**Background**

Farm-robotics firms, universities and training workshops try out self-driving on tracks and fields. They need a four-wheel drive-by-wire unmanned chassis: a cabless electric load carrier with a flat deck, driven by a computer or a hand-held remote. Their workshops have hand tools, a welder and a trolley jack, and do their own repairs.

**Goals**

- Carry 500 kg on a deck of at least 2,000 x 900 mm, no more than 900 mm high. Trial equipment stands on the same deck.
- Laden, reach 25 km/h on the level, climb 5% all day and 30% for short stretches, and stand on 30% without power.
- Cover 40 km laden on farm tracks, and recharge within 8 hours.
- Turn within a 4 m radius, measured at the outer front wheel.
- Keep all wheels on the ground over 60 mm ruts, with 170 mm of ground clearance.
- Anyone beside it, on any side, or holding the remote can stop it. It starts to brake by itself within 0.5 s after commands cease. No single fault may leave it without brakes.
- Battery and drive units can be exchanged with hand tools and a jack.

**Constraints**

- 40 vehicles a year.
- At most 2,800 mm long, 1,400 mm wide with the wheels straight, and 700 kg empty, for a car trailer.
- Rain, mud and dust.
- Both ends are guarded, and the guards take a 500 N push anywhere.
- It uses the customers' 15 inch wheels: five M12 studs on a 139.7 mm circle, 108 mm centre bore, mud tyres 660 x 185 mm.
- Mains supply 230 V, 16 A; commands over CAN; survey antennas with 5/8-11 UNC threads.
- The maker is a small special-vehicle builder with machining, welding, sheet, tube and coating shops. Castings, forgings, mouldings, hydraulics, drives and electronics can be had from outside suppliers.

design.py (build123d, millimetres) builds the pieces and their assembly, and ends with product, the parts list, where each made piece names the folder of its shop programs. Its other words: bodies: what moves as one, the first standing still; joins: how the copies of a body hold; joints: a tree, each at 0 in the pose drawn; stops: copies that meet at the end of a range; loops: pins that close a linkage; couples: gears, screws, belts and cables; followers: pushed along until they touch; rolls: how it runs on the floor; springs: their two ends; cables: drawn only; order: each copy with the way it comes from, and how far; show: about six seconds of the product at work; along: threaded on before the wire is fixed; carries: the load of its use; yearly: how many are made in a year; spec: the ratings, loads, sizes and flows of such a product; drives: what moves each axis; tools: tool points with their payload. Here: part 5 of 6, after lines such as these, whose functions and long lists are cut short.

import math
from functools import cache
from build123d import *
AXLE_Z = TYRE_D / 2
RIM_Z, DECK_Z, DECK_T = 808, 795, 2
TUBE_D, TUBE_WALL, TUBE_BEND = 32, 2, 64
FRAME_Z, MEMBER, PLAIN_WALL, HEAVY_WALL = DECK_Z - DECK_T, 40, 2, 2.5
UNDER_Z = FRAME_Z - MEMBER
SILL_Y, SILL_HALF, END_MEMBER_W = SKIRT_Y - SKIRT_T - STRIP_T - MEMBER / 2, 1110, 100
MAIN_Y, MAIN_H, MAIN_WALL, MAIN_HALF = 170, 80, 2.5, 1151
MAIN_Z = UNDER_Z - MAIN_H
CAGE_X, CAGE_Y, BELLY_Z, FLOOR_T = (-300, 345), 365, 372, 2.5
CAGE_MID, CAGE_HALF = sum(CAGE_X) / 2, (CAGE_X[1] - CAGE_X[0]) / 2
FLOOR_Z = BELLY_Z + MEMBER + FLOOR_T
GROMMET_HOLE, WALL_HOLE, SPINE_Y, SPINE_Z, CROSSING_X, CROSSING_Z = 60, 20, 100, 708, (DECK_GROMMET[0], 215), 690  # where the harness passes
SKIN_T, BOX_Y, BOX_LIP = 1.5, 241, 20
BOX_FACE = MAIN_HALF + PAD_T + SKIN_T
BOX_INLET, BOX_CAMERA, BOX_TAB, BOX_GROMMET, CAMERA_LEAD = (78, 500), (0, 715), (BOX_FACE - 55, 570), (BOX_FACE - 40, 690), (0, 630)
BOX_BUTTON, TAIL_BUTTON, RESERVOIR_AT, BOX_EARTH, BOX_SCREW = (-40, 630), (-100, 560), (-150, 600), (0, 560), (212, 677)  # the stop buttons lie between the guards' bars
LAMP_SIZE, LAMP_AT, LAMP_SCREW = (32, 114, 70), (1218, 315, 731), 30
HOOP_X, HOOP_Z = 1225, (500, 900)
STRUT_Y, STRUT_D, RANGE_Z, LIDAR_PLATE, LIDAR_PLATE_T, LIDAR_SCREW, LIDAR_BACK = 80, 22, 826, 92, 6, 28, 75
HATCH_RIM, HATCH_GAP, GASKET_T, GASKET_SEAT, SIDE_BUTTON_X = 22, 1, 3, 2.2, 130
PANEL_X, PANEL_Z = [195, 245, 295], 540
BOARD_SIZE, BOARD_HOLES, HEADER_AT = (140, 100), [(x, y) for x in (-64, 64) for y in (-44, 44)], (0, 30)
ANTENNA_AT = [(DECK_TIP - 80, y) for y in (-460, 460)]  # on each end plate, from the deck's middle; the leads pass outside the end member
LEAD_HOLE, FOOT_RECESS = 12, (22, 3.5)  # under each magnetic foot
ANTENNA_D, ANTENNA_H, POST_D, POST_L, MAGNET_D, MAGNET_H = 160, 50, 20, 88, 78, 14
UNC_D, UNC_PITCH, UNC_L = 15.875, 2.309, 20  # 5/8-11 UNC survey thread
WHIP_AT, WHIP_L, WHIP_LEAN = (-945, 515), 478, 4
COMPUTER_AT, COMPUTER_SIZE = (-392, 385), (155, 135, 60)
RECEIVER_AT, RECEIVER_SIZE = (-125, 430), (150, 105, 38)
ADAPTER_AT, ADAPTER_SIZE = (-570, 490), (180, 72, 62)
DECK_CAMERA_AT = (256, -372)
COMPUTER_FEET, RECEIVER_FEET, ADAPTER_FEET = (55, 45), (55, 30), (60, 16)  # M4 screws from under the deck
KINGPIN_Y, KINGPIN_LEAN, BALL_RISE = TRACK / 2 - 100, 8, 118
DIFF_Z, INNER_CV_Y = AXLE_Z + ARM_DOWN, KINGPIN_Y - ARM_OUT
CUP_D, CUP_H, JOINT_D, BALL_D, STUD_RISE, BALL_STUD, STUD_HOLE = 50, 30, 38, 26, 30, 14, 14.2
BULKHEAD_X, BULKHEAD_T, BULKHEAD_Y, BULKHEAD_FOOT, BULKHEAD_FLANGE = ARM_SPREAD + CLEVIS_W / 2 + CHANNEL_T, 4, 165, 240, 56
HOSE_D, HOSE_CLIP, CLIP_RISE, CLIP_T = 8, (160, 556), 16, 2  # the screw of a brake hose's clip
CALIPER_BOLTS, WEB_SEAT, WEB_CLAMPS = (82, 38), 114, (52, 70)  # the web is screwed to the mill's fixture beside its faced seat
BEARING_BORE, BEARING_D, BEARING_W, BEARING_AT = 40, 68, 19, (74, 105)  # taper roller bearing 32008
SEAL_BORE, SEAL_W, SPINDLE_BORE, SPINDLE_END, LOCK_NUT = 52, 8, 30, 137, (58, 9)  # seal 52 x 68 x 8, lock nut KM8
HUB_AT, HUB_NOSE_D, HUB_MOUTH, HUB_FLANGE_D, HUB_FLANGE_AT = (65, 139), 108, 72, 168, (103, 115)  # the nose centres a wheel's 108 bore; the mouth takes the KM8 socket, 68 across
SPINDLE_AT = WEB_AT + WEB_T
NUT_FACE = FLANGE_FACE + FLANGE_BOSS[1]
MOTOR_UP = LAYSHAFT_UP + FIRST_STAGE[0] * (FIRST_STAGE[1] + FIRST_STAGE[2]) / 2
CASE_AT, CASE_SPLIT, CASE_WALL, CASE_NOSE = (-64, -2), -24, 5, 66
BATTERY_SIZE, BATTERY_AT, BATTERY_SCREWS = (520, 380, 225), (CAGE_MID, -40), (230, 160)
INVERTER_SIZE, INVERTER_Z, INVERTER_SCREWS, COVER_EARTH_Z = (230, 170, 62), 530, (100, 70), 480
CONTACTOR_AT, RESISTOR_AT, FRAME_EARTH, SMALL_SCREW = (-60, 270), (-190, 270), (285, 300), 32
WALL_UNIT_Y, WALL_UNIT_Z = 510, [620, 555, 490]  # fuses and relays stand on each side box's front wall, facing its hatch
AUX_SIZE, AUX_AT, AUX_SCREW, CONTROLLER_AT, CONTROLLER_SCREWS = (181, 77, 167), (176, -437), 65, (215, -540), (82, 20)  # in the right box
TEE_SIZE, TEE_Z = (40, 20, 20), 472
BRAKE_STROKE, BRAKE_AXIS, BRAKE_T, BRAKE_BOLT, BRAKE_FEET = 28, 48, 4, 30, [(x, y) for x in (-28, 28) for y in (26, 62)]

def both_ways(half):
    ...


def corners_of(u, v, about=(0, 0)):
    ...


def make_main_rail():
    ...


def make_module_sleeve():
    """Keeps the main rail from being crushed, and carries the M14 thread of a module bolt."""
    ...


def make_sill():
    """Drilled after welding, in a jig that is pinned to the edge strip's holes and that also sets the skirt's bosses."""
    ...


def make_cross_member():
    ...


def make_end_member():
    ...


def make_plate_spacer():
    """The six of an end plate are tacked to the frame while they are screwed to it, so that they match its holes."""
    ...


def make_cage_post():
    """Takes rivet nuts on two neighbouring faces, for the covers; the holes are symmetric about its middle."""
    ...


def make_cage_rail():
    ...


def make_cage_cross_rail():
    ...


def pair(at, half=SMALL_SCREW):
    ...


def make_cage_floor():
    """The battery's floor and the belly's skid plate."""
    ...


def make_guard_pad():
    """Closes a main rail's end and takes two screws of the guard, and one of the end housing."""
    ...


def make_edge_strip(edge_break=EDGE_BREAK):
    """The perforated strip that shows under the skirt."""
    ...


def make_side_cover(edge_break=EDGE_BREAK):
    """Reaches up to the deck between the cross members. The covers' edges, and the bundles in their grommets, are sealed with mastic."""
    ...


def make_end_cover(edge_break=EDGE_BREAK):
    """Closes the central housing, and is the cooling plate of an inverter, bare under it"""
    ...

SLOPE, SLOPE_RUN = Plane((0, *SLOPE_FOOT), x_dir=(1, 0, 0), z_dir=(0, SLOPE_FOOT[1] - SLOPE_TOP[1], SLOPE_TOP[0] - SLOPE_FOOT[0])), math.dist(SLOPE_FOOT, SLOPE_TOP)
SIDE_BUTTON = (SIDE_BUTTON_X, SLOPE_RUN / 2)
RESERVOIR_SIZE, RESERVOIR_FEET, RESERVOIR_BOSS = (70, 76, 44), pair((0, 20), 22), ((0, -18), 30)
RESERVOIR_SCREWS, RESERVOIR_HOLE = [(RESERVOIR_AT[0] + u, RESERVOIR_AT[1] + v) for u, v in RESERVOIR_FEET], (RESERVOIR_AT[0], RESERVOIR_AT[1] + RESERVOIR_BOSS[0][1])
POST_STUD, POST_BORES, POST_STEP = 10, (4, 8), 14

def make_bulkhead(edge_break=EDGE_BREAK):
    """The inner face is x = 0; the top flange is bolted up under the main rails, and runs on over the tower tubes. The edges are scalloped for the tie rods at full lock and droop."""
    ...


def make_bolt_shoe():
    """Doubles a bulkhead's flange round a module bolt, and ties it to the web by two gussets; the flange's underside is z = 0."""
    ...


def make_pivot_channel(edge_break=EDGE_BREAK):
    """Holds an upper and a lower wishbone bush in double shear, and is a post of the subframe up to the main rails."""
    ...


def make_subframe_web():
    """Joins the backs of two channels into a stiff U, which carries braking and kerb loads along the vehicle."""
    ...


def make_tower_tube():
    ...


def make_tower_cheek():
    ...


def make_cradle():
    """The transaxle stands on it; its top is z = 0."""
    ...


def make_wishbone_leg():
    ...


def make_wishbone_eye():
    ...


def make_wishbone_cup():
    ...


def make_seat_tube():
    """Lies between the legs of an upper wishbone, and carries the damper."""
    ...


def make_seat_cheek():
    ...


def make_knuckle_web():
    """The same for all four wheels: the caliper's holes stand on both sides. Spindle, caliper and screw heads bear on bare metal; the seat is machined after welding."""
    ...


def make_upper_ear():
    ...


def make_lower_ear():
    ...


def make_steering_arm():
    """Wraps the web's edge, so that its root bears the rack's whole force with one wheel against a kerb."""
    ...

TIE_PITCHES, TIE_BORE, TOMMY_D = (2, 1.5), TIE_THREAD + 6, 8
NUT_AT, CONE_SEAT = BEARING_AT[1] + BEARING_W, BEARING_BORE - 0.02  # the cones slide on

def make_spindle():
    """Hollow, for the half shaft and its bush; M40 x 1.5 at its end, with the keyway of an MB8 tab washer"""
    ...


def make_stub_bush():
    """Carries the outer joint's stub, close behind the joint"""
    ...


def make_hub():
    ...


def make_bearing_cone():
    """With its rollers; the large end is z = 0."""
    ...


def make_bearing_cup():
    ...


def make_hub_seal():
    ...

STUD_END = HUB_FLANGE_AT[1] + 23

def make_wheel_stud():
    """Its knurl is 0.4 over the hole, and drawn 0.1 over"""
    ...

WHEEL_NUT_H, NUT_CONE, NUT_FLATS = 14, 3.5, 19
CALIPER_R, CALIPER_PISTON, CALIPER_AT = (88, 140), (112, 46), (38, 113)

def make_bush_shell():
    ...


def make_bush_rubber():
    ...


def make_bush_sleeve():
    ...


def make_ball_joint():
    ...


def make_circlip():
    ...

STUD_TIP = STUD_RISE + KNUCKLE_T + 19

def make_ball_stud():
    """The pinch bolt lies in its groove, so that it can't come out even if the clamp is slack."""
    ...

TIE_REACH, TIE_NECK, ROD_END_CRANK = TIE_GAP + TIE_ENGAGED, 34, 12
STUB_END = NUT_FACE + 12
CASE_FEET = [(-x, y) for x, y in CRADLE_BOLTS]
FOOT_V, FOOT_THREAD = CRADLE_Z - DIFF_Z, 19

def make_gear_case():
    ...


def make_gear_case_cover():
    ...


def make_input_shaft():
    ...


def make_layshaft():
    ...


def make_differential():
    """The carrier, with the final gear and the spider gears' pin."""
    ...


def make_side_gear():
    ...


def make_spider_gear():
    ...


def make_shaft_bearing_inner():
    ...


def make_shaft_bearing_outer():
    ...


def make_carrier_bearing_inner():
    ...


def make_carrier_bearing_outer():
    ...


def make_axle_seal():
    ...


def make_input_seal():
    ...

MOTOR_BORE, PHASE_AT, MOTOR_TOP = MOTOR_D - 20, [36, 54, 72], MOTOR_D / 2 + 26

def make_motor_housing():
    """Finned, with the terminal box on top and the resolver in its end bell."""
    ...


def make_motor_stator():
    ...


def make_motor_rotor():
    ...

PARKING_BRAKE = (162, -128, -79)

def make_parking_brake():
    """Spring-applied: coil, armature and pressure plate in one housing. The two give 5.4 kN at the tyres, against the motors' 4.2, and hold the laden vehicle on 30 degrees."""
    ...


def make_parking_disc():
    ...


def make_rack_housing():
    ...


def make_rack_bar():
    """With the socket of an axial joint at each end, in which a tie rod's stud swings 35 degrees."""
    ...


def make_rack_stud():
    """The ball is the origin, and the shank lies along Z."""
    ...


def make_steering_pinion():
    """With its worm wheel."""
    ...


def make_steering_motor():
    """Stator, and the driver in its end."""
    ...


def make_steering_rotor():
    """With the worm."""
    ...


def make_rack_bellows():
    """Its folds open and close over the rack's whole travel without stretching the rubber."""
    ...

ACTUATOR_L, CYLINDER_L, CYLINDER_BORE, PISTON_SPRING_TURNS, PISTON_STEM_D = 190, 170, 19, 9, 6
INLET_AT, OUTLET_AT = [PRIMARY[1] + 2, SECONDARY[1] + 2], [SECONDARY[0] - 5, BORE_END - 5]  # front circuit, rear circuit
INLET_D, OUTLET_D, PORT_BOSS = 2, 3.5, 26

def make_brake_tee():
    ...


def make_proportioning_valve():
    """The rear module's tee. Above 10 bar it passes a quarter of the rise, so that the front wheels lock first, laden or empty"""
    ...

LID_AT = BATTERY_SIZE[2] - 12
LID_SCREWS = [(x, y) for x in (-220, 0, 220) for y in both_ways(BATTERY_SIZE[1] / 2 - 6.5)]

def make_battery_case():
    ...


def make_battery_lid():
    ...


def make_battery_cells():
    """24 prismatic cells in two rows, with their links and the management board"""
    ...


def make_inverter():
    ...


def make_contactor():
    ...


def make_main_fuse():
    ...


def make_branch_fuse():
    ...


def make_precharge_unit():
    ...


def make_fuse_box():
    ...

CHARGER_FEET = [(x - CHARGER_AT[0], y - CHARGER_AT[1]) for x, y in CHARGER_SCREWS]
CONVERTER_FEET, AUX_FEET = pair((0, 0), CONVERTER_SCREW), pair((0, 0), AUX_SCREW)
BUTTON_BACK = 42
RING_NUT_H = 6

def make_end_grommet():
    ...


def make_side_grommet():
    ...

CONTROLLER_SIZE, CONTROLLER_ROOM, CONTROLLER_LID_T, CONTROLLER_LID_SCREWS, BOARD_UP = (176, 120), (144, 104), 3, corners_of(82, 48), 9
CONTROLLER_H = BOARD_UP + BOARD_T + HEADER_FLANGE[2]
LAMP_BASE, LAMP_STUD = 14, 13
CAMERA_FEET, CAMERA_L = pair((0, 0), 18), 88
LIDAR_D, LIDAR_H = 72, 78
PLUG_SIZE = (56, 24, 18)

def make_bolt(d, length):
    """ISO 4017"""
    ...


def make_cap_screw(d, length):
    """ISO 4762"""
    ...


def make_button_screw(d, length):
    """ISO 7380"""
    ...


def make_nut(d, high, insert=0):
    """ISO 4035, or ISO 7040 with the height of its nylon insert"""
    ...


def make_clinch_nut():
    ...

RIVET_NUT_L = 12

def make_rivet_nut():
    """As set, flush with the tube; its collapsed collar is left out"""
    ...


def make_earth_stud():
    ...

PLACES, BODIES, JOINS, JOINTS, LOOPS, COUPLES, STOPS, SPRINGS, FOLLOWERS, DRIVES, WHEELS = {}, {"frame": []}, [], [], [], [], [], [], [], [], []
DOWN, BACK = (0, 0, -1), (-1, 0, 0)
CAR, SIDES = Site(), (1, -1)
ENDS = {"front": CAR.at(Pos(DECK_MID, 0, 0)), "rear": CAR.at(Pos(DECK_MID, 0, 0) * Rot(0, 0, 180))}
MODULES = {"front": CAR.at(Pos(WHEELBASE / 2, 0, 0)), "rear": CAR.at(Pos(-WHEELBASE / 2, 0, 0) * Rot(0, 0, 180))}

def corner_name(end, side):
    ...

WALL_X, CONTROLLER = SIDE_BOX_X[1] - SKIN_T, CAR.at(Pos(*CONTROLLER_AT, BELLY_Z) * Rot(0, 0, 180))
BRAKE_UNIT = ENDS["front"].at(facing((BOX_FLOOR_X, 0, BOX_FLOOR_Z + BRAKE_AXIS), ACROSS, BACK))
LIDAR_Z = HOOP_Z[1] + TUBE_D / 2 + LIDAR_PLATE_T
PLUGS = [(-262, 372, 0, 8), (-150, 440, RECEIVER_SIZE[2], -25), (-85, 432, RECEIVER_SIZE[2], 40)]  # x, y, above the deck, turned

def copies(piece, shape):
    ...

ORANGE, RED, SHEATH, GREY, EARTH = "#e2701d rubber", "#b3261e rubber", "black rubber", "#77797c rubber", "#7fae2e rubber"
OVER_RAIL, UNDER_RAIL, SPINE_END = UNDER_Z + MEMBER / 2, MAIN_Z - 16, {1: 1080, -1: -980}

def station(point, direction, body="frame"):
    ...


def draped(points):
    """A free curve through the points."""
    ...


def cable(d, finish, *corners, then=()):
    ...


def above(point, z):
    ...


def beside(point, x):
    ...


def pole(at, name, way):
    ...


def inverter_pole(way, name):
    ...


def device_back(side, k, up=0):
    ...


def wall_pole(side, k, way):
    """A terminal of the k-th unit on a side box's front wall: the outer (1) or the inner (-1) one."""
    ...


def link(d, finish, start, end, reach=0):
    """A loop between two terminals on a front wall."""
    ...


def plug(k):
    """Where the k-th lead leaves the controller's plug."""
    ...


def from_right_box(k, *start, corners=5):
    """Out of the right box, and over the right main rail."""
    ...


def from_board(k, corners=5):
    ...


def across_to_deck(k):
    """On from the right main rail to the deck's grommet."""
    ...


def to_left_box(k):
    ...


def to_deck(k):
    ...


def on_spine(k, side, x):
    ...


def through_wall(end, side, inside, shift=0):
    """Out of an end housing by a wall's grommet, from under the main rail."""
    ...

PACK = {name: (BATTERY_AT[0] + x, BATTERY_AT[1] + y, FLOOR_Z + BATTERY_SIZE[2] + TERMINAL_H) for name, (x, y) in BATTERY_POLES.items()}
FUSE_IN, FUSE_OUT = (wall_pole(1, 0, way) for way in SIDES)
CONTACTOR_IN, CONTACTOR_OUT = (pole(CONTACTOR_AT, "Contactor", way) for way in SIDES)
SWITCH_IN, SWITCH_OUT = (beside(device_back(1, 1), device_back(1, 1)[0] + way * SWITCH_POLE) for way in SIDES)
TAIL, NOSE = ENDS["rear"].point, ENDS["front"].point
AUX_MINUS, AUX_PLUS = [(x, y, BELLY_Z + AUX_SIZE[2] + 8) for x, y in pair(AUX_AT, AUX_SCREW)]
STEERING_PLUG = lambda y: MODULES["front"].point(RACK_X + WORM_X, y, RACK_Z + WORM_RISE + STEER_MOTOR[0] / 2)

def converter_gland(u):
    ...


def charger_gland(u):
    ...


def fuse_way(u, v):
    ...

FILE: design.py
def traction_cables():
    (x, y, z), hole = PACK["plus"], CROSSING_X[1]
    cable(12, ORANGE, (x, y + 12, z - 6.5), (x, 215, z - 6.5), (hole + 14, 310, CROSSING_Z), (hole + 14, 450, CROSSING_Z), beside(FUSE_IN, hole + 35), FUSE_IN)
    cable(12, ORANGE, FUSE_OUT, beside(FUSE_OUT, hole + 28), (SWITCH_IN[0], 500, PANEL_Z), SWITCH_IN)
    cable(12, ORANGE, CONTACTOR_IN, (CONTACTOR_IN[0], 290, 570), (hole - 14, 300, CROSSING_Z), (hole - 14, 480, CROSSING_Z), (SWITCH_OUT[0], 500, PANEL_Z), SWITCH_OUT)
    for way, module in zip(SIDES, MODULES.values()):
        plus, minus, z, x = inverter_pole(way, "plus"), inverter_pole(way, "minus"), SPINE_Z - 8, CONTACTOR_OUT[0] + 8 * way
        cable(12, ORANGE, beside(CONTACTOR_OUT, CONTACTOR_OUT[0] + 4 * way), (x, CONTACTOR_AT[1], UNDER_RAIL), (x, 0, UNDER_RAIL), (x + way * 120, 0, z), (plus[0], 0, z), plus)
        start = beside(PACK["minus"], PACK["minus"][0] + 6 * way)
        cable(12, ORANGE, start, above(start, SPINE_Z + 8), (start[0] + way * 110, -14 * way, SPINE_Z + 8), (minus[0], -14 * way, SPINE_Z + 8), minus)
        box_top = DIFF_Z + MOTOR_UP + MOTOR_TOP
        for phase, at in zip("UVW", PHASE_AT):
            start, end = inverter_pole(way, phase), module.point(0, at, box_top)
            cable(11, ORANGE, start, above(start, box_top + 46), above(end, box_top + 46), end)
        start = beside(inverter_pole(way, "data"), inverter_pole(way, "data")[0] + 4 * way)
        cable(6, SHEATH, start, above(start, 660), *(module.point(x, PHASE_AT[-1] + 26, z) for x, z in ((-240, MAIN_Z + 8), (-100, MAIN_Z + 8), (-60, box_top - 10), (-28, box_top - 10))))  # resolver
    fused, feed, way = wall_pole(1, 1, -1), wall_pole(1, 1, 1), to_left_box(12)[::-1]
    cable(4, ORANGE, above(SWITCH_OUT, PANEL_Z + 5), (SWITCH_OUT[0], feed[1], feed[2] + 20), beside(feed, 270), feed)
    cable(4, ORANGE, fused, beside(fused, 270), above(way[0], 600), *way[:2], above(converter_gland(-20), 560), converter_gland(-20))
    minus = (PACK["minus"][0], 82, PACK["minus"][2])
    cable(4, ORANGE, converter_gland(-60), above(converter_gland(-60), UNDER_RAIL), (0, 130, UNDER_RAIL), on_spine(12, 1, minus[0] + 40), minus)
    for start, end, z in ((pole(RESISTOR_AT, "Precharge unit", 1), beside(CONTACTOR_OUT, CONTACTOR_OUT[0] - 6), 520), (converter_gland(-40), pole(RESISTOR_AT, "Precharge unit", -1), 540)):
        cable(4, ORANGE, start, above(start, z), above(end, z), end)


def charging_cables():
    charged, fused = (wall_pole(1, 2, way) for way in (-1, 1))
    link(5, ORANGE, fused, above(FUSE_OUT, FUSE_OUT[2] - 6), 8)
    cable(5, ORANGE, charger_gland(65), above(charger_gland(65), charged[2]), beside(charged, charger_gland(65)[0]), charged)
    way = to_left_box(6)[::-1]
    cable(5, ORANGE, charger_gland(-15), above(charger_gland(-15), 500), above(way[0], 600), *way, (0, 120, SPINE_Z - 24), (PACK["minus"][0], 112, SPINE_Z - 24), (PACK["minus"][0], 98, PACK["minus"][2]))
    inlet, way = TAIL(BOX_FACE - BUTTON_BACK, *BOX_INLET), to_left_box(9)
    cable(8, ORANGE, inlet, beside(inlet, inlet[0] + 36), TAIL(BOX_FACE - 80, 0, 590), on_spine(9, 1, SPINE_END[-1]), *way, above(way[-1], 600), above(charger_gland(15), 500), charger_gland(15))
    start, stud = above(inlet, inlet[2] + 6), TAIL(BOX_FACE - 16, *BOX_EARTH)
    cable(3.5, EARTH, start, beside(start, start[0] + 18), beside(stud, start[0] + 18), stud)
    stud, way = (*FRAME_EARTH, FLOOR_Z + 13.5), to_left_box(14)[::-1]
    cable(3.5, EARTH, charger_gland(40), above(charger_gland(40), 500), above(way[0], 600), *way[:2], above(stud, 560), stud)
    for toward in SIDES:
        face = CAGE_MID + toward * (CAGE_HALF + MEMBER / 2)
        aisle, beside_pack = face - toward * 45, BATTERY_AT[1] + BATTERY_SIZE[1] / 2 + 14
        cable(3.5, EARTH, stud, (stud[0] + 14, stud[1] - 30 + 10 * toward, COVER_EARTH_Z), *[(x, beside_pack, COVER_EARTH_Z) for x in (stud[0] + 14, aisle) if toward < 0],
              (aisle, 0, COVER_EARTH_Z), (face - toward * 13, 0, COVER_EARTH_Z))


def supply_cables():
    """The key's relay feeds the fuse box and wakes the converter; only the controller's way is always live. The stop loop's relay feeds the steering."""
    key_in, key_out, box_plus, box_minus, steering_in, steering_out = (wall_pole(-1, k, way) for k, way in ((0, -1), (0, 1), (1, 1), (1, -1), (2, 1), (2, -1)))
    cable(8, RED, AUX_PLUS, above(AUX_PLUS, key_in[2]), beside(key_in, 270), key_in)
    cable(8, SHEATH, AUX_MINUS, above(AUX_MINUS, 585), (255, -460, 585), beside(box_minus, 275), box_minus)
    link(8, RED, key_out, box_plus)
    link(4, RED, above(key_in, key_in[2] - 5), fuse_way(-24, 12))
    link(6, RED, fuse_way(24, -12), steering_in)
    to_pole, deck_breaker = lambda x, y, z: [(x - 5, y - 25, 610), (x - 5, y, z)], fuse_way(24, 16)
    to_breaker = [(190, deck_breaker[1], 640), beside(deck_breaker, 250), deck_breaker]
    for k, d, finish, u, end in ((6, 8, RED, 60, to_pole(*AUX_PLUS)), (16, 8, SHEATH, 20, to_pole(*AUX_MINUS)), (18, 3, SHEATH, 0, to_breaker)):  # the converter's plus, minus and enable
        way, gland = from_right_box(k, corners=3)[:0:-1], converter_gland(u)
        cable(d, finish, gland, above(gland, UNDER_RAIL - 40), (gland[0], 260, OVER_RAIL), *way, *end)
    for k, d, end in ((16, 6, fuse_way(0, -12)), (17, 4, (WALL_X - 24, -WALL_UNIT_Y, WALL_UNIT_Z[0] - 22)), (18, 4, (WALL_X - 24, -WALL_UNIT_Y, WALL_UNIT_Z[2] - 22))):
        approach = [beside(end, 285)] if k == 16 else [(295, end[1], end[2] - 12), above(end, end[2] - 12)]
        cable(d, SHEATH, plug(k), above(plug(k), 456), (280 - 6 * (k - 16), end[1], 456), *(approach if k != 17 else [(274, end[1], end[2] - 12), approach[1]]), end)
    actuator = BRAKE_UNIT.point(0, 30, -150)
    for k, finish, start, y, over in ((9, RED, steering_out, 114, 0), (17, SHEATH, above(box_minus, box_minus[2] - 5), 126, 10)):  # the steering's plus and minus
        cable(6, finish, *from_right_box(k, start, beside(start, 262)), on_spine(k, -1, 470 + over), (480 + over, -80, 620 + over), above(STEERING_PLUG(y), 590 + over), STEERING_PLUG(y))
    cable(8, SHEATH, *from_right_box(10, fuse_way(0, 12), beside(fuse_way(0, 12), 262)), on_spine(10, -1, SPINE_END[1]), above(actuator, 520), actuator)
    way, (x, y, _, _) = across_to_deck(5), PLUGS[0]
    cable(6, SHEATH, *from_right_box(5, fuse_way(24, 12), beside(fuse_way(24, 12), 262), corners=3), *way, (x + 16, y + 2, way[-1][2]), (x + 16, y + 2, DECK_Z + PLUG_SIZE[2]))


def control_cables():
    for k, at, reach in ((1, CONTACTOR_AT, 28), (2, RESISTOR_AT, 19)):
        way, y, z = from_board(k, corners=3), at[1] + 50 + 8 * k, FLOOR_Z + 24
        cable(5, SHEATH, *way, (way[-1][0], 260, way[-1][2]), (120, y, 720), (at[0], y, 720), (at[0], y, z), (at[0], at[1] + reach, z))
    for module, k, way in zip(MODULES.values(), (3, 4), SIDES):
        brake = module.point(0, -100, DIFF_Z + MOTOR_UP + PARKING_BRAKE[0] / 2)
        cable(5, SHEATH, *from_board(k), *([on_spine(k, -1, brake[0])] if way > 0 else [on_spine(k, -1, brake[0] + 110), module.point(-70, -40, SPINE_Z - 22), above(brake, SPINE_Z - 22)]), brake)
    front, rear, pack = inverter_pole(1, "data"), inverter_pole(-1, "data"), PACK["data"]
    cable(5, GREY, *from_board(7), on_spine(7, -1, front[0] - 4), beside(front, front[0] - 4))
    cable(5, GREY, (front[0], front[1] - 5, front[2]), (front[0], -112, 660), (500, -112, 660), above(STEERING_PLUG(90), 566), STEERING_PLUG(90))
    actuator = BRAKE_UNIT.point(0, 30, -170)
    cable(5, GREY, STEERING_PLUG(145), above(STEERING_PLUG(145), 610), on_spine(15, 1, 560), on_spine(15, 1, SPINE_END[1] - 30), above(actuator, 540), actuator)
    cable(5, GREY, *from_board(8, corners=4), above(pack, SPINE_Z), pack)
    cable(5, GREY, beside(pack, pack[0] - 6), (pack[0] - 16, pack[1] + 20, 690), (0, 60, 680), on_spine(0, 1, -180), on_spine(0, 1, rear[0] + 4), beside(rear, rear[0] + 4))
    sensor, level_switch = BRAKE_UNIT.point(0, 0, BRAKE_T + CYLINDER_L), NOSE(BOX_FACE - 14, RESERVOIR_HOLE[0], RESERVOIR_HOLE[1] + 10)
    driver = [BRAKE_UNIT.point(0, 32, -z) for z in (50, 70, 90)]
    cable(4, SHEATH, sensor, (sensor[0], 205, sensor[2]), (sensor[0], 205, 495), above(driver[0], 495), driver[0])
    cable(3, SHEATH, level_switch, beside(level_switch, driver[1][0]), above(driver[1], 480), driver[1])
    for k in range(3):  # key, start button and service socket
        back, start = device_back(-1, k), plug(19 + k)
        cable(5, GREY if k == 2 else SHEATH, start, above(start, 460), (back[0], back[1] + 36, 495), (back[0], back[1] + 36, back[2]), back)
    # The stop loop: board, left button, the charger's interlock, tail button, nose button, right button, board; and through the board's plug to the radio's stop relay
    left, button, tail = to_left_box(3), NOSE(BOX_FACE - BUTTON_BACK, *BOX_BUTTON), TAIL(BOX_FACE - BUTTON_BACK, *TAIL_BUTTON)
    to_button = lambda u, side=1: [(x, side * y, z) for x, y, z in [SLOPE.from_local_coords((SIDE_BUTTON[0] + u, SIDE_BUTTON[1], BUTTON_BACK + off)) for off in (30, 0)]]
    cable(2.5, RED, *from_board(11, corners=3), *left[2:], *to_button(4))
    cable(2.5, RED, *to_button(-4)[::-1], above(charger_gland(-75), 520), charger_gland(-75))
    left = to_left_box(11)
    cable(2.5, RED, charger_gland(-50), above(charger_gland(-50), 500), above(left[-1], 600), *left[::-1], on_spine(11, 1, SPINE_END[-1]), (tail[0] + 36, tail[1], tail[2] + 4), above(tail, tail[2] + 4))
    cable(2.5, RED, above(tail, tail[2] - 4), (tail[0] + 36, tail[1], tail[2] - 4), on_spine(11, -1, SPINE_END[-1]), on_spine(11, -1, SPINE_END[1] + 30), (SPINE_END[1] + 50, button[1], button[2] + 4), above(button, button[2] + 4))
    cable(2.5, RED, *to_button(-4, -1)[::-1], (SIDE_BUTTON_X - 4, -520, 702), *from_right_box(12)[1:], on_spine(12, -1, SPINE_END[1] + 30), (SPINE_END[1] + 50, button[1], button[2] - 4), above(button, button[2] - 4))
    cable(2.5, RED, plug(23), above(plug(23), 452), (SIDE_BUTTON_X + 4, -535, 560), *to_button(4, -1))
    way, gland = across_to_deck(13), (RECEIVER_AT[0] - 62, RECEIVER_AT[1] + 40)
    cable(6, RED, *from_board(13, corners=3), *way, (*gland, way[-1][2]), (*gland, DECK_Z + RECEIVER_SIZE[2]))
    cable(3, RED, *from_board(15), on_spine(15, -1, SPINE_END[1] - 20), above(driver[2], 540), driver[2])
    for k, side in ((0, 1), (14, -1)):
        x, y, z = LAMP_AT
        droop = [(BOX_GROMMET[0], 320, 600), (1135, 345, 528), (1170, 385, 528), (1175, 385, 600)] if side < 0 else []
        cable(5, SHEATH, *from_board(k), *through_wall("rear", side, on_spine(k, -1, SPINE_END[-1])), *(TAIL(u, side * v, w) for u, v, w in (*droop, (x - 45, y, z), (x, y, z))))


def sensor_cables():
    def to_computer(k, y):
        way, x, z = to_deck(k), COMPUTER_AT[0] + COMPUTER_SIZE[0] / 2, DECK_Z + 38
        return [*way, (x + 26, y, way[-1][2] + 16), (x + 26, y, z), (x, y, z)]

    def from_deck(k, x, y):
        """From under a foot on the deck to the left bundle."""
        return [(x, y, OVER_RAIL), (x, SPINE_Y, OVER_RAIL), on_spine(k, 1, x - 30)]

    for k, (end, x, y) in zip((7, 14, 3, 15), [(end, x, y) for end in ENDS.values() for x, y in ANTENNA_AT]):  # under the end member, and over a main rail
        way, gland = to_deck(k), (RECEIVER_AT[0] - 55, RECEIVER_AT[1] - 50 + 5.5 * k)
        behind = SILL_HALF - END_MEMBER_W - 32 + math.copysign(8, y)
        under = [end.point(*p) for p in ((x, y, RIM_Z + MAGNET_H + POST_L + UNC_L + 2), (x, y, UNDER_Z - 14), (behind, y, UNDER_Z - 14), (behind, math.copysign(MAIN_Y + 70, y), OVER_RAIL))]
        cable(3, SHEATH, *under, (under[-1][0], SPINE_Y, OVER_RAIL), on_spine(k, 1, end.point(behind - 30, 0, 0)[0]), *way, (*gland, way[-1][2]), (*gland, DECK_Z + RECEIVER_SIZE[2]))
    cable(4, SHEATH, (*DECK_CAMERA_AT, DECK_Z + FOOT_RECESS[1]), *from_deck(2, *DECK_CAMERA_AT), *to_computer(2, 440))
    for k, (name, end), way, y in zip((1, 4), ENDS.items(), SIDES, (428, 416)):
        camera = end.point(BOX_FACE, *BOX_CAMERA)
        outside = [end.point(BOX_FACE + u, CAMERA_LEAD[0], z) for u, z in ((34, BOX_CAMERA[1] - 20), (24, CAMERA_LEAD[1]), (-50, CAMERA_LEAD[1]))]
        cable(5, SHEATH, *([camera, beside(camera, camera[0] - 70)] if name == "front" else outside), on_spine(k, 1, SPINE_END[way] - way * 40), *to_computer(k, y))
    behind = HOOP_X - TUBE_D / 2 - 4.5
    for k, d, y, shift, start in ((6, 5, STRUT_Y, 3, [(HOOP_X - LIDAR_BACK, LIDAR_D / 2, LIDAR_Z + 9), (HOOP_X - LIDAR_BACK, STRUT_Y, LIDAR_Z + 9), (behind, STRUT_Y, HOOP_Z[1] - 35)]),
                                  (8, 4, STRUT_Y - 30, -3, [(HOOP_X - 8, STRUT_Y - 30, RANGE_Z - 16), (behind, STRUT_Y - 30, RANGE_Z - 50)])):
        inward = through_wall("front", 1, on_spine(k, 1, SPINE_END[1]), shift)[::-1]
        cable(d, SHEATH, *(NOSE(*p) for p in (*start, (behind, y, 680 + shift), (behind, BOX_Y + 45, 680 + shift))), *inward, *to_computer(k, 440 - 6 * k))
    rear = inverter_pole(-1, "data")
    cable(5, GREY, (rear[0], rear[1] + 5, rear[2]), on_spine(10, 1, rear[0]), *to_computer(10, 380))


def deck_cables():
    loose = lambda d, finish, *points: cable(d, finish, then=draped([(x, y, DECK_Z + z) for x, y, z in points]))
    (adapter_x, adapter_y), half, computer_back = ADAPTER_AT, ADAPTER_SIZE[0] / 2, COMPUTER_AT[0] - COMPUTER_SIZE[0] / 2
    on_receiver, on_plug = RECEIVER_SIZE[2], RECEIVER_SIZE[2] + PLUG_SIZE[2]
    loose(8, SHEATH, (adapter_x + half, adapter_y, 34), (-448, 490, 40), (-428, 490, 68), (-446, 491, 96), (-480, 494, 102), (-536, 498, 104), (-605, 508, 110), (-676, 503, 100), (-715, 497, 65), (-721, 460, 30), (-699, 410, 16), (-645, 395, 14),
          (-560, 400, 10), (-505, 392, 20), (computer_back, 390, 24))
    loose(9, SHEATH, (adapter_x - half, adapter_y, 24), (-705, 498, 22), (-755, 504, 20), (-788, 472, 12), (-768, 425, 6), (-718, 382, 5), (-640, 372, 5), (-540, 345, 5), (-470, 303, 5), (-370, 298, 5), (-305, 308, 6), (PLUGS[0][0] - 8, PLUGS[0][1] - 13, 9))
    loose(7, SHEATH, (computer_back, 420, 20), (-530, 425, 8), (-620, 430, 4), (-690, 445, 5), (-740, 462, 12), (-772, 490, 44), (-768, 530, 72), (-728, 540, 62), (-680, 534, 26), (-600, 532, 20), (-480, 532, 24), (-405, 507, 55),
          (-348, 502, 85), (-280, 520, 100), (-210, 502, 98), (-168, 478, 76), (-152, 468, on_receiver))
    loose(4, SHEATH, (WHIP_AT[0] + 13, WHIP_AT[1] - 7, 4), (-913, 490, 3), (-925, 420, 2.5), (-925, 354, 2.5), (-892, 309, 2.5), (-782, 298, 2.5), (-640, 310, 2.5), (-480, 284, 2.5), (-300, 284, 2.5), (-200, 320, 4),
          (RECEIVER_AT[0] - 40, 345, 14), (RECEIVER_AT[0] - 40, RECEIVER_AT[1] - RECEIVER_SIZE[1] / 2 - 8, 18))
    for finish, off in ((RED, 4), (SHEATH, -4)):
        loose(4, finish, (PLUGS[0][0] - 15, PLUGS[0][1] + off, PLUG_SIZE[2]), (-262, 385 + off, 60), (-225, 410 + off, 84), (-178, 436 + off, 82), (PLUGS[1][0] - 8, PLUGS[1][1] + 4 + off, on_plug))
        loose(4, finish, (PLUGS[1][0] + 15, PLUGS[1][1] - 7 + off, on_plug), (-129, 432 + off, 71), (-111, 431 + off, 79), (-95, 430 + off, 71), (PLUGS[2][0] - 4, PLUGS[2][1] + off - 3, on_plug))
    hose_y, wall, x = -430, BATTERY_AT[1] - BATTERY_SIZE[1] / 2, CROSSING_X[0]
    hanging = [[(-190, 635), (-167, 558)], [(-130, 640), (-75, 560), (-122, 496), (-177, 486), (-225, 538), (-213, 583), (-165, 583), (-107, 537), (-85, 477), (-102, 397), (-191, 332)], [(-262, 600), (-250, 452), (-256, 410), (-235, 318)]]
    for k, curve in enumerate(hanging):
        u = x + 10 - 10 * k
        way_out = [(x + 30 + 14 * k, wall, 600), (x + 25 + 6 * k, wall - 50, 630), (u, -CAGE_Y + 15, CROSSING_Z - 4), (u, -CAGE_Y - 35, CROSSING_Z - 4)]
        cable(4, "#3a3c3e rubber", then=draped(way_out + [(along, hose_y - 0.6 * n, z) for n, (along, z) in enumerate(curve)]))

def brake_lines():
    """Two feed hoses from the reservoir, copper pipe to a tee on each module, and a braided hose to each caliper, which hangs from a clip with slack for full lock and droop."""
    tee_x, ports = BULKHEAD_X + BULKHEAD_T + TEE_SIZE[2] / 2, [BRAKE_UNIT.point(26, 0, BRAKE_T + z) for z in OUTLET_AT]
    tees = [module.point(tee_x, 0, TEE_Z + TEE_SIZE[1] / 2) for module in MODULES.values()]
    cable(4.75, "copper", ports[0], beside(ports[0], 1000), (1000, 0, 530), above(tees[0], 530), tees[0])
    cable(4.75, "copper", ports[1], beside(ports[1], 1010), (1010, SPINE_Y + 20, SPINE_Z), (tees[1][0] - 60, SPINE_Y + 20, SPINE_Z), (tees[1][0] - 60, 0, 530), above(tees[1], 530), tees[1])
    for (y, z), inlet in zip(pair(RESERVOIR_HOLE, 8), INLET_AT):
        start, port = NOSE(BOX_FACE - 14, y, z), BRAKE_UNIT.point(0, PORT_BOSS, BRAKE_T + inlet)
        cable(8, SHEATH, start, beside(start, start[0] - 45), (start[0] - 45, y + 60, z - 70), above(port, 460), port)
    for end, module in MODULES.items():
        for side in SIDES:
            at, knuckle_body = (lambda x, y, z: module.point(x, side * y, z)), f"{corner_name(end, side)} knuckle"
            banjo, outward = KINGPIN_Y + CALIPER_AT[0], module.way(0, side, 0)
            clip_x, clip_z = BULKHEAD_X + BULKHEAD_T + CLIP_T + HOSE_D / 2, HOSE_CLIP[1] + CLIP_RISE
            fixed = [at(tee_x, TEE_SIZE[0] / 2, TEE_Z), at(tee_x, 65, TEE_Z), at(clip_x, 90, clip_z), at(clip_x, HOSE_CLIP[0] + 15, clip_z)]
            slack = [station(at(clip_x - 4, 262, clip_z - 70), DOWN), station(at(clip_x - 12, 285, AXLE_Z + 20), module.way(-0.1, 0.3 * side, -1)),
                     station(at(CALIPER_PISTON[0] + 6, 345, AXLE_Z - 28), outward, knuckle_body), station(at(CALIPER_PISTON[0], banjo, AXLE_Z), outward, knuckle_body)]
            cable(HOSE_D, SHEATH, *fixed, then=slack)


for wire_up in (traction_cables, charging_cables, supply_cables, control_cables, sensor_cables, deck_cables, brake_lines):
    wire_up()


# ---------------------------------------------------------------- what each piece is

S235, S355, DC01, ALUMINIUM = "mild steel S235", "structural steel S355", "steel DC01", "aluminium 6061-T6"
OLIVE, BLACK, ZINC = "#4f5c32 paint", "#17181a paint", "zinc steel"


def thread(d, start, end, pitch=None, male=False):
    return {"male": male, "d": d, "pitch": pitch or {3: 0.5, 4: 0.7, 6: 1, 8: 1.25, 10: 1.5, 12: 1.75, 14: 2}[d], "from": list(start), "to": list(end)}


def tapped(spots, d, depth, z=0):
    return [thread(d, (u, v, z), (u, v, z + depth)) for u, v in spots]


def made(material, finish, *names):
    return {name: {"folder": name.lower().replace(" ", "_"), "material": material, "finish": finish} for name in names}


def bought(what, **parts):
    """Each part of a unit: (material, finish, grams) and its threads, if any; _ in a name stands for a space."""
    return {name.replace("_", " "): {"bought": what, "material": material, "finish": finish, "grams": grams, **({"threads": threads[0]} if threads else {})} for name, (material, finish, grams, *threads) in parts.items()}


STEEL, CAST_ALLOY, PLASTIC = "alloy steel 42CrMo4", "aluminium A380", "ABS"
BRIGHT, DARK, RUBBER, BLACK_PLASTIC, WHITE_PLASTIC = "steel", "blackened steel", "black rubber", "#141416 plastic", "#f2f2f0 plastic"
BUTTON_THREAD = [thread(22, (0, 0, -1), (0, 0, -14), 1, True)]
STUD_THREAD = [thread(14, (0, 0, -STUD_RISE - 4), (0, 0, -STUD_TIP), male=True)]
# Screws in tapped holes get medium thread locker; nuts lock themselves. Open tube ends are deburred, and waxed inside after coating.
# The tapped holes of the plastic cases are brass inserts
PIECES = {
    **made(S235, BLACK, "Main rail", "Sill", "Cross member", "End member", "Cage post", "Cage rail", "Cage cross rail", "Cage floor", "Guard pad", "Plate spacer", "Module sleeve", "Brake bracket"),
    **made(S235, OLIVE, "Edge strip", "Deck", "Deck rib", "Ledge boss", "Right skirt", "Left skirt", "Long collar", "Short collar", "Side rail", "Lashing tab", "Guard top tube", "Guard upright", "Guard bar",
           "Right brace", "Left brace", "Rear stub", "Front stub", "Guard foot", "Rear link", "Front link", "Lamp plate", "Hoop", "Bumper wing", "Wing post", "Hoop strut", "Lidar plate", "Wall rib"),
    **made(S355, OLIVE, "Strap loop", "Lashing pin"),
    **made(DC01, OLIVE, "End plate", "Left box skin", "Right box skin", "Side box wall", "Side box back", "Side box lid", "Hatch frame", "Hatch", "Switch pan", "Service pan", "Tail skin", "Nose skin", "Tail wall", "Nose wall"),
    **made(DC01, BLACK, "Side cover"),
    **made("foam", RUBBER, "Hatch gasket"),
    **made("aluminium 5052-H32", BLACK, "End cover"),
    **made(S235, BLACK, "Bulkhead", "Bolt shoe", "Pivot channel", "Tower tube", "Subframe web", "Cradle", "Toe bracket"),
    **made(S355, BLACK, "Tower cheek", "Wishbone leg", "Wishbone eye", "Wishbone cup", "Seat tube", "Seat cheek", "Knuckle web", "Upper ear", "Lower ear", "Steering arm"),
    **made("steel C45", ZINC, "Tie rod"),
    **made("steel C45", DARK, "Hub", "Cone spacer"),
    **made(STEEL, DARK, "Spindle", "Drive flange"),
    **made("cast iron", "cast iron", "Brake disc"),
    **made(ALUMINIUM, "aluminium", "Antenna post"),
    **made("FR4", "green", "Control board"),
    **bought("steel wheel 15 x 5.5 J, 5 x 139.7, bore 108, with mud tyre 185/75 R15", Wheel=(S235, "#f1f3f7 paint", 7500), Tyre=("rubber NR", "#232323 rubber", 10500), Valve=("rubber EPDM", RUBBER, 12)),
    **bought("wheel stud M12 x 1.5, knurled", Wheel_stud=(STEEL, ZINC, 40, [thread(12, (0, 0, HUB_FLANGE_AT[1]), (0, 0, STUD_END), 1.5, True)])),
    **bought("wheel nut M12 x 1.5, 60 degree cone", Wheel_nut=(STEEL, "#77735c paint", 24, [thread(12, (0, 0, -NUT_CONE), (0, 0, WHEEL_NUT_H), 1.5)])),
    **bought("all-metal self-locking axle nut M20 x 1.5", Axle_nut=(STEEL, ZINC, 36, [thread(20, (0, 0, 0), (0, 0, 10), 1.5)])),
    **bought("grease cap 48", Hub_cap=(DC01, "#3a3233 paint", 100)),
    **bought("taper roller bearing 32008, 40 x 68 x 19", Bearing_cone=("bearing steel 100Cr6", BRIGHT, 180), Bearing_cup=("bearing steel 100Cr6", BRIGHT, 95)),
    **bought("lip seal 52 x 68 x 8 NBR", Hub_seal=("rubber NBR", RUBBER, 20)),
    **bought("V-ring seal NBR for shaft 44", Stub_seal=("rubber NBR", RUBBER, 5)),
    **bought("shim DIN 988 40 x 50, chosen to suit", Bearing_shim=(S235, BRIGHT, 6)),
    **bought("sintered bronze bush 28 x 32 x 20", Stub_bush=("sintered bronze", "bronze", 26)),
    **bought("tab washer MB8", Tab_washer=(DC01, BRIGHT, 12)),
    **bought("shaft nut KM8, M40 x 1.5", Spindle_nut=(STEEL, BRIGHT, 85, [thread(40, (0, 0, 0), (0, 0, LOCK_NUT[1]), 1.5)])),
    **bought("fixed hydraulic brake caliper, two opposed 38 mm pistons, with pads and bleed screws", Caliper=(CAST_ALLOY, BLACK, 1300, tapped([(CALIPER_BOLTS[0], v) for v in both_ways(CALIPER_BOLTS[1])], 10, 15, SPINDLE_AT))),
    **bought("bonded rubber suspension bush 12 x 25 x 42", Bush_shell=(S235, ZINC, 21), Bush_rubber=("rubber NR", RUBBER, 8), Bush_sleeve=(S235, ZINC, 35)),
    **bought("sealed press-in ball joint 38 mm, grooved 18 mm stud for a pinch bolt", Ball_joint=(STEEL, ZINC, 200), Ball_stud=(STEEL, BRIGHT, 135)),
    **bought("cranked ball rod end, shank M14 x 2", Rod_end=(STEEL, DARK, 240, [thread(14, (TIE_NECK, 0, 0), (TIE_REACH, 0, 0), TIE_PITCHES[0], True)]), Rod_end_stud=(STEEL, BRIGHT, 140, STUD_THREAD)),
    **bought("cranked ball rod end, shank M14 x 1.5", Fine_rod_end=(STEEL, DARK, 240, [thread(14, (TIE_NECK, 0, 0), (TIE_REACH, 0, 0), TIE_PITCHES[1], True)]), Fine_rod_end_stud=(STEEL, BRIGHT, 140, STUD_THREAD)),
    "Circlip": {"bought": "circlip DIN 471 38 x 1.75", "material": "spring steel", "finish": DARK, "grams": 6, "flexible": True},
    **bought("coil-over damper, 300 long, 85 stroke, rubber-bushed eyes, progressive spring 31 N/mm at first, free length 235", Damper_body=(STEEL, BLACK, 950), Damper_rod=(STEEL, "chrome", 550),
             Coil_spring=("spring steel", BLACK, 1850), Bump_rubber=("rubber NR", RUBBER, 45), Damper_bush=("rubber NR", RUBBER, 13), Damper_sleeve=(S235, ZINC, 27)),
    **bought("CV half shaft, 300 between joints, 600 N m, inner joint plunging 24, with boots", Inner_joint=(STEEL, DARK, 1650), Joint_cage=(STEEL, BRIGHT, 110), Half_shaft=(STEEL, BLACK, 1250),
             Inner_boot=("rubber CR", RUBBER, 90), Outer_boot=("rubber CR", RUBBER, 70), Snap_ring=("spring steel", DARK, 2), Outer_joint=(STEEL, DARK, 1380, [thread(20, (0, 0, NUT_FACE - 3), (0, 0, STUB_END), 1.5, True)])),
    **bought("electric transaxle: PM motor 72 V 5 kW 65 N m with resolver, 12:1 reducer gearbox, differential, spring brake 75 N m, 12 V 30 W",
             Gear_case=(CAST_ALLOY, "aluminium", 2300, [thread(10, (u, FOOT_V, w), (u, FOOT_V + FOOT_THREAD, w)) for u, w in CASE_FEET if w > CASE_SPLIT]),
             Gear_case_cover=(CAST_ALLOY, "aluminium", 1500, [thread(10, (u, FOOT_V, w), (u, FOOT_V + FOOT_THREAD, w)) for u, w in CASE_FEET if w < CASE_SPLIT]),
             Input_shaft=(STEEL, BRIGHT, 410), Layshaft=(STEEL, BRIGHT, 1780), Differential=(STEEL, BRIGHT, 4400), Side_gear=(STEEL, BRIGHT, 200), Spider_gear=(STEEL, BRIGHT, 150),
             Shaft_bearing_inner=(STEEL, BRIGHT, 35), Shaft_bearing_outer=(STEEL, BRIGHT, 75), Carrier_bearing_inner=(STEEL, BRIGHT, 65), Carrier_bearing_outer=(STEEL, BRIGHT, 130),
             Axle_seal=("rubber NBR", RUBBER, 15), Input_seal=("rubber NBR", RUBBER, 7), Motor_housing=(CAST_ALLOY, "aluminium", 2450), Motor_stator=("electrical steel M270-35A", "copper", 8500),
             Motor_rotor=("electrical steel M270-35A", BRIGHT, 4700), Parking_brake=(S235, DARK, 5900), Parking_disc=(S235, BRIGHT, 450)),
    **bought("electric steering rack, motor 12 V 500 W, 20:1 worm gearbox, with axial joints, angle sensor and driver", Rack_housing=(CAST_ALLOY, "aluminium", 1500), Steering_pinion=(STEEL, BRIGHT, 450),
             Rack_bar=(STEEL, BRIGHT, 1300), Rack_stud=(STEEL, BRIGHT, 160, [thread(14, (0, 0, TIE_NECK), (0, 0, TIE_REACH), TIE_PITCHES[0], True)]),
             Steering_motor=(S235, BLACK, 2200), Steering_rotor=(STEEL, BRIGHT, 1100), Rack_bellows=("rubber CR", RUBBER, 40)),
    **bought("sealed ball screw brake actuator 12 V 250 W, 2 kN, with driver and stop input", Brake_actuator=(CAST_ALLOY, "aluminium", 2600, tapped(pair((0, 0), BRAKE_BOLT), 8, -18)), Brake_push_rod=(STEEL, BRIGHT, 360)),
    **bought("tandem master cylinder 19 mm with residual pressure valves and pressure sensor; springs free length 62", Master_cylinder=(CAST_ALLOY, "aluminium", 420), Brake_piston=(STEEL, BRIGHT, 75),
             Floating_piston=(STEEL, BRIGHT, 55), Primary_spring=("spring steel", BRIGHT, 5.5), Return_spring=("spring steel", BRIGHT, 6)),
    **bought("remote brake fluid reservoir, two outlets, with level switch", Fluid_reservoir=("PP", WHITE_PLASTIC, 190, tapped(RESERVOIR_FEET, 6, 12))),
    **bought("brake proportioning valve with two outlets M10 x 1, knee 10 bar, slope 0.25", Proportioning_valve=("brass C360", "brass", 170, tapped([(0, 0)], 6, 10))),
    **bought("LiFePO4 battery 76.8 V 100 Ah with BMS protection and thermistors", Battery_case=(ALUMINIUM, "#30343a paint", 12000, tapped(corners_of(*BATTERY_SCREWS), 8, 16) + tapped(LID_SCREWS, 4, -10, LID_AT)),
             Battery_cells=(ALUMINIUM, "#2a62b8 plastic", 54000), Battery_lid=(ALUMINIUM, "#30343a paint", 3000)),
    **bought("motor inverter 72 V 250 A, CAN, sealed, with touch-proof terminals", Inverter=(CAST_ALLOY, "aluminium", 3000, tapped(corners_of(*INVERTER_SCREWS), 6, 12))),
    **bought("sealed contactor 100 V 400 A, coil 12 V, with auxiliary contact and terminal covers", Contactor=("PA6-GF30 V0", BLACK_PLASTIC, 450, tapped(pair((0, 0)), 6, 12))),
    **bought("fuse 250 A 125 V in its covered holder", Main_fuse=("PA6-GF30 V0", "#c9601a plastic", 180, tapped(pair((0, 0)), 6, 12))),
    **bought("fuse 20 A 125 V in its covered holder", Branch_fuse=("PA6-GF30 V0", BLACK_PLASTIC, 90, tapped(pair((0, 0)), 6, 12))),
    **bought("potted precharge relay with 100 ohm resistor, coil 12 V", Precharge_unit=(ALUMINIUM, "#c8a23c paint", 160, tapped(pair((0, 0)), 6, 12))),
    **bought("fuse box 12 V, 100 A, with four breakers, one on a feed of its own", Fuse_box=("PA6-GF30 V0", BLACK_PLASTIC, 200, tapped(pair((0, 0)), 6, 12))),
    **bought("relay 12 V 120 A, coil 3 W", Power_relay=("PA6-GF30 V0", BLACK_PLASTIC, 220, tapped(pair((0, 0)), 6, 12))),
    **bought("controller case IP67, 176 x 120, with lid and seal", Controller_lid=(ALUMINIUM, "aluminium", 160), Controller_seal=("silicone", RUBBER, 3),
             Controller_case=(ALUMINIUM, "aluminium", 490, tapped(corners_of(*CONTROLLER_SCREWS), 6, 12) + tapped(BOARD_HOLES, 3, -7, BOARD_UP) + tapped(CONTROLLER_LID_SCREWS, 4, -10, CONTROLLER_H))),
    **bought("sealed, keyed 35-way board header with its latching plug, 17 A a pin", Board_header=("PBT-GF30", BLACK_PLASTIC, 45), Harness_plug=("PBT-GF30", BLACK_PLASTIC, 50)),
    **bought("sealed, isolated onboard charger 230 V to 87.6 V 15 A, with mains fuse and 10 A drive interlock contact", Charger=(CAST_ALLOY, "aluminium", 2800, tapped(CHARGER_FEET, 6, 12))),
    **bought("sealed DC-DC converter 72 V to 13.8 V, 600 W, with enable input", Converter=(CAST_ALLOY, "aluminium", 1200, tapped(CONVERTER_FEET, 6, 12))),
    **bought("battery 12.8 V 24 Ah with BMS protection, thermistor and 100 A fuse", Auxiliary_battery=(PLASTIC, BLACK_PLASTIC, 3000, tapped(AUX_FEET, 6, 12))),
    **bought("emergency stop button 22 mm, normally closed, 10 A", Stop_button=("PA6-GF30", "#c0281e plastic", 60, BUTTON_THREAD)),
    **bought("key switch 22 mm, 10 A", Key_switch=("PA6-GF30", BLACK_PLASTIC, 70, BUTTON_THREAD)),
    **bought("push button 22 mm", Push_button=("PA6-GF30", BLACK_PLASTIC, 40, BUTTON_THREAD)),
    **bought("capped CAN service socket 22 mm", Panel_socket=("PA6-GF30", BLACK_PLASTIC, 45, BUTTON_THREAD)),
    **bought("battery service switch 100 V 300 A", Service_switch=("PA6-GF30 V0", "#c0281e plastic", 260, [thread(22, (0, 0, 0), (0, 0, 9), 1, True)])),
    **bought("capped charging inlet 250 V 16 A, IP67, with potted lead", Charge_inlet=("zinc", "aluminium", 120, BUTTON_THREAD)),
    **bought("ring nut M22 x 1", Ring_nut=("brass C360", ZINC, 12, [thread(22, (0, 0, 0), (0, 0, RING_NUT_H), 1)])),
    **bought("blind rivet nut M6, small head", Rivet_nut=(S235, ZINC, 4, tapped([(0, 0)], 6, -RIVET_NUT_L))),
    **bought("rubber-lined P-clip 8", Hose_clip=(DC01, ZINC, 6)),
    **bought("cable tie 8 x 450", Cable_tie=("PA6", BLACK_PLASTIC, 5)),
    **bought("rubber grommet 60 x 3", End_grommet=("rubber EPDM", RUBBER, 10)),
    **bought("rubber grommet 60 x 1.5", Side_grommet=("rubber EPDM", RUBBER, 10)),
    **bought("rubber grommet 20 x 1.5", Wall_grommet=("rubber EPDM", RUBBER, 2)),
    **bought("brake line tee M10 x 1", Brake_tee=("brass C360", "brass", 90, tapped([(0, 0)], 6, 10))),
    **bought("rubber grommet 50 x 2", Deck_grommet=("rubber EPDM", RUBBER, 8)),
    **bought("push-in rubber grommet 12", Lead_grommet=("rubber EPDM", RUBBER, 1)),
    **bought("LED tail lamp 12 V 3 W with two steel studs M6", Lamp_housing=(CAST_ALLOY, BLACK, 190, [thread(6, (u, v, 0), (u, v, -LAMP_STUD), male=True) for u, v in pair((0, 0), LAMP_SCREW)]), Lamp_lens=("acrylic", "#e3262c plastic", 50)),
    **bought("outdoor camera 12 V 2 W", End_camera=(CAST_ALLOY, BLACK, 220, tapped(CAMERA_FEET, 4, 10))),
    **bought("camera 12 V 2 W on a pot magnet", Deck_camera=(CAST_ALLOY, BLACK, 380)),
    **bought("lidar 12 V 8 W", Lidar=(CAST_ALLOY, BLACK, 480, tapped(pair((0, 0), LIDAR_SCREW), 6, 12)), Lidar_cap=(ALUMINIUM, "aluminium", 40)),
    **bought("ultrasonic range sensor 12 V", Range_sensor=(PLASTIC, BLACK_PLASTIC, 60, tapped([(0, 0)], 6, 12))),
    **bought("GNSS survey antenna, 5/8-11 UNC, with a fixed lead through its thread", Satellite_antenna=("ASA", WHITE_PLASTIC, 400, [thread(UNC_D, (0, 0, 0), (0, 0, UNC_L + 2), UNC_PITCH)])),
    **bought("rubber-coated pot magnet 78, M8", Magnetic_foot=(S235, "#2a2b2d paint", 330, tapped([(0, 0)], 8, FOOT_RECESS[1] - MAGNET_H, MAGNET_H))),
    **bought("whip antenna 433 MHz on a pot magnet", Whip_antenna=("stainless steel 304", BLACK, 90)),
    **bought("radio remote control with two sticks", Remote_control=(PLASTIC, WHITE_PLASTIC, 620), Remote_screen=("glass", "#4d6a66 plastic", 20), Remote_stick=(ALUMINIUM, "#d8443a paint", 6)),
    **bought("navigation computer 19 V 60 W", Deck_computer=(ALUMINIUM, BLACK, 1400, tapped(corners_of(*COMPUTER_FEET), 4, 10))),
    **bought("GNSS, inertial and radio receiver 12 V 6 W, with 10 A radio stop relay", Deck_receiver=(ALUMINIUM, BLACK, 650, tapped(corners_of(*RECEIVER_FEET), 4, 10))),
    **bought("power adapter 12 V to 19 V, 120 W", Power_adapter=(PLASTIC, "#26272b plastic", 600, tapped(corners_of(*ADAPTER_FEET), 4, 10))),
    **bought("two-pole power plug, mated pair", Power_plug=("PA6", "#d9683a plastic", 25)),
    "Washer M14": {"bought": "ISO7089 M14"}, "Clinch nut": {"bought": "CLINCH M6"},
    "Thin nut M14": {"bought": "ISO4035 M14"}, "Fine nut M14": {"bought": "ISO4035 M14x1.5"}, "Earth stud": {"bought": "STUD M6x16"},
    **{f"Nut M{d}": {"bought": f"ISO7040 M{d}"} for d in (6, 10, 12, 14)},
    **{name: {"bought": "ISO4017 " + name.split()[1]} for name in PLACES if name.startswith("Bolt M")},
    **{name: {"bought": "ISO7380 " + name.split()[1]} for name in PLACES if name.startswith(("Screw M3", "Screw M4", "Screw M6"))},
    **{name: {"bought": "ISO4762 " + name.split()[1], "finish": DARK} for name in PLACES if name.startswith(("Screw M8", "Screw M10"))},
    "Black screw M6x10": {"bought": "ISO7380 M6x10", "finish": DARK}, "Bright screw M6x12": {"bought": "ISO7380 M6x12", "finish": ZINC},
}
PIECES["Antenna post"]["threads"] = [thread(8, (0, 0, -2), (0, 0, -POST_STUD), male=True), thread(UNC_D, (0, 0, POST_L + 4), (0, 0, POST_L + UNC_L), UNC_PITCH, True)]
PIECES["Spindle"]["threads"] = [thread(BEARING_BORE, (0, 0, NUT_AT), (0, 0, SPINDLE_END), 1.5, True)]

if __name__ == "__main__":
    assembly = Compound(children=[
        *copies("Main rail", make_main_rail()),  # Main rail
        *copies("Cross member", make_cross_member()),  # Cross member
        *copies("End member", make_end_member()),  # End member
        *copies("Module sleeve", make_module_sleeve()),  # Module sleeve
        *copies("Sill", make_sill()),  # Sill
        *copies("Edge strip", make_edge_strip()),  # Edge strip
        *copies("Clinch nut", make_clinch_nut()),  # Clinch nut
        *copies("Guard pad", make_guard_pad()),  # Guard pad
        *copies("Plate spacer", make_plate_spacer()),  # Plate spacer
        *copies("Cage post", make_cage_post()),  # Cage post
        *copies("Cage rail", make_cage_rail()),  # Cage rail
        *copies("Cage cross rail", make_cage_cross_rail()),  # Cage cross rail
        *copies("Cage floor", make_cage_floor()),  # Cage floor
        *copies("Rivet nut", make_rivet_nut()),  # Rivet nut
        *copies("Earth stud", make_earth_stud()),  # Earth stud
        *copies("Nut M6", make_nut(6, 5.2, 1.8)),  # Nut M6
        *copies("Battery case", make_battery_case()),  # Battery case
        *copies("Battery cells", make_battery_cells()),  # Battery cells
        *copies("Battery lid", make_battery_lid()),  # Battery lid
        *copies("Screw M4x10", make_button_screw(4, 10)),  # Screw M4x10
        *copies("Bolt M8x16", make_bolt(8, 16)),  # Bolt M8x16
        *copies("Branch fuse", make_branch_fuse()),  # Branch fuse
        *copies("Contactor", make_contactor()),  # Contactor
        *copies("Main fuse", make_main_fuse()),  # Main fuse
        *copies("Precharge unit", make_precharge_unit()),  # Precharge unit
        *copies("Fuse box", make_fuse_box()),  # Fuse box
        *copies("Screw M6x12", make_button_screw(6, 12)),  # Screw M6x12
        *copies("End cover", make_end_cover()),  # End cover
        *copies("End grommet", make_end_grommet()),  # End grommet
        *copies("Inverter", make_inverter()),  # Inverter
        *copies("Side cover", make_side_cover()),  # Side cover
        *copies("Side grommet", make_side_grommet()),  # Side grommet
        *copies("Bulkhead", make_bulkhead()),  # Bulkhead
        *copies("Bolt shoe", make_bolt_shoe()),  # Bolt shoe
        *copies("Cradle", make_cradle()),  # Cradle
        *copies("Pivot channel", make_pivot_channel()),  # Pivot channel
        *copies("Subframe web", make_subframe_web()),  # Subframe web
        *copies("Tower tube", make_tower_tube()),  # Tower tube
        *copies("Tower cheek", make_tower_cheek()),  # Tower cheek
        *copies("Rack housing", make_rack_housing()),  # Rack housing
        *copies("Rack bar", make_rack_bar()),  # Rack bar
        *copies("Rack stud", make_rack_stud()),  # Rack stud
        *copies("Steering pinion", make_steering_pinion()),  # Steering pinion
        *copies("Steering motor", make_steering_motor()),  # Steering motor
        *copies("Steering rotor", make_steering_rotor()),  # Steering rotor
        *copies("Rack bellows", make_rack_bellows()),  # Rack bellows
        *copies("Screw M10x25", make_cap_screw(10, 25)),  # Screw M10x25
        *copies("Nut M10", make_nut(10, 8.4, 3)),  # Nut M10
        *copies("Brake tee", make_brake_tee()),  # Brake tee
        *copies("Proportioning valve", make_proportioning_valve()),  # Proportioning valve
        *copies("Gear case", make_gear_case()),  # Gear case
        *copies("Gear case cover", make_gear_case_cover()),  # Gear case cover
        *copies("Motor housing", make_motor_housing()),  # Motor housing
        *copies("Motor stator", make_motor_stator()),  # Motor stator
        *copies("Parking brake", make_parking_brake()),  # Parking brake
        *copies("Input seal", make_input_seal()),  # Input seal
        *copies("Motor rotor", make_motor_rotor()),  # Motor rotor
        *copies("Input shaft", make_input_shaft()),  # Input shaft
        *copies("Parking disc", make_parking_disc()),  # Parking disc
        *copies("Layshaft", make_layshaft()),  # Layshaft
        *copies("Differential", make_differential()),  # Differential
        *copies("Shaft bearing inner", make_shaft_bearing_inner()),  # Shaft bearing inner
        *copies("Shaft bearing outer", make_shaft_bearing_outer()),  # Shaft bearing outer
        *copies("Carrier bearing inner", make_carrier_bearing_inner()),  # Carrier bearing inner
        *copies("Carrier bearing outer", make_carrier_bearing_outer()),  # Carrier bearing outer
        *copies("Side gear", make_side_gear()),  # Side gear
        *copies("Spider gear", make_spider_gear()),  # Spider gear
        *copies("Axle seal", make_axle_seal()),  # Axle seal
        *copies("Bolt M10x20", make_bolt(10, 20)),  # Bolt M10x20
        *copies("Wishbone cup", make_wishbone_cup()),  # Wishbone cup
        *copies("Wishbone leg", make_wishbone_leg()),  # Wishbone leg
        *copies("Wishbone eye", make_wishbone_eye()),  # Wishbone eye
        *copies("Bush shell", make_bush_shell()),  # Bush shell
        *copies("Bush rubber", make_bush_rubber()),  # Bush rubber
        *copies("Bush sleeve", make_bush_sleeve()),  # Bush sleeve
        *copies("Ball joint", make_ball_joint()),  # Ball joint
        *copies("Ball stud", make_ball_stud()),  # Ball stud
        *copies("Circlip", make_circlip()),  # Circlip
        *copies("Bolt M10x50", make_bolt(10, 50)),  # Bolt M10x50
        *copies("Nut M14", make_nut(14, 12.8, 4.2)),  # Nut M14
        *copies("Nut M12", make_nut(12, 10.8, 3.6)),  # Nut M12
        *copies("Bolt M12x75", make_bolt(12, 75)),  # Bolt M12x75
        *copies("Seat tube", make_seat_tube()),  # Seat tube
        *copies("Seat cheek", make_seat_cheek()),  # Seat cheek
        *copies("Knuckle web", make_knuckle_web()),  # Knuckle web
        *copies("Upper ear", make_upper_ear()),  # Upper ear
        *copies("Lower ear", make_lower_ear()),  # Lower ear
        *copies("Steering arm", make_steering_arm()),  # Steering arm
        *copies("Spindle", make_spindle()),  # Spindle
        *copies("Stub bush", make_stub_bush()),  # Stub bush
        *copies("Screw M10x22", make_cap_screw(10, 22)),  # Screw M10x22
        *copies("Hub", make_hub()),  # Hub
        *copies("Hub seal", make_hub_seal()),  # Hub seal
        *copies("Wheel stud", make_wheel_stud()),  # Wheel stud
        *copies("Bearing cup", make_bearing_cup()),  # Bearing cup
        *copies("Bearing cone", make_bearing_cone()),  # Bearing cone
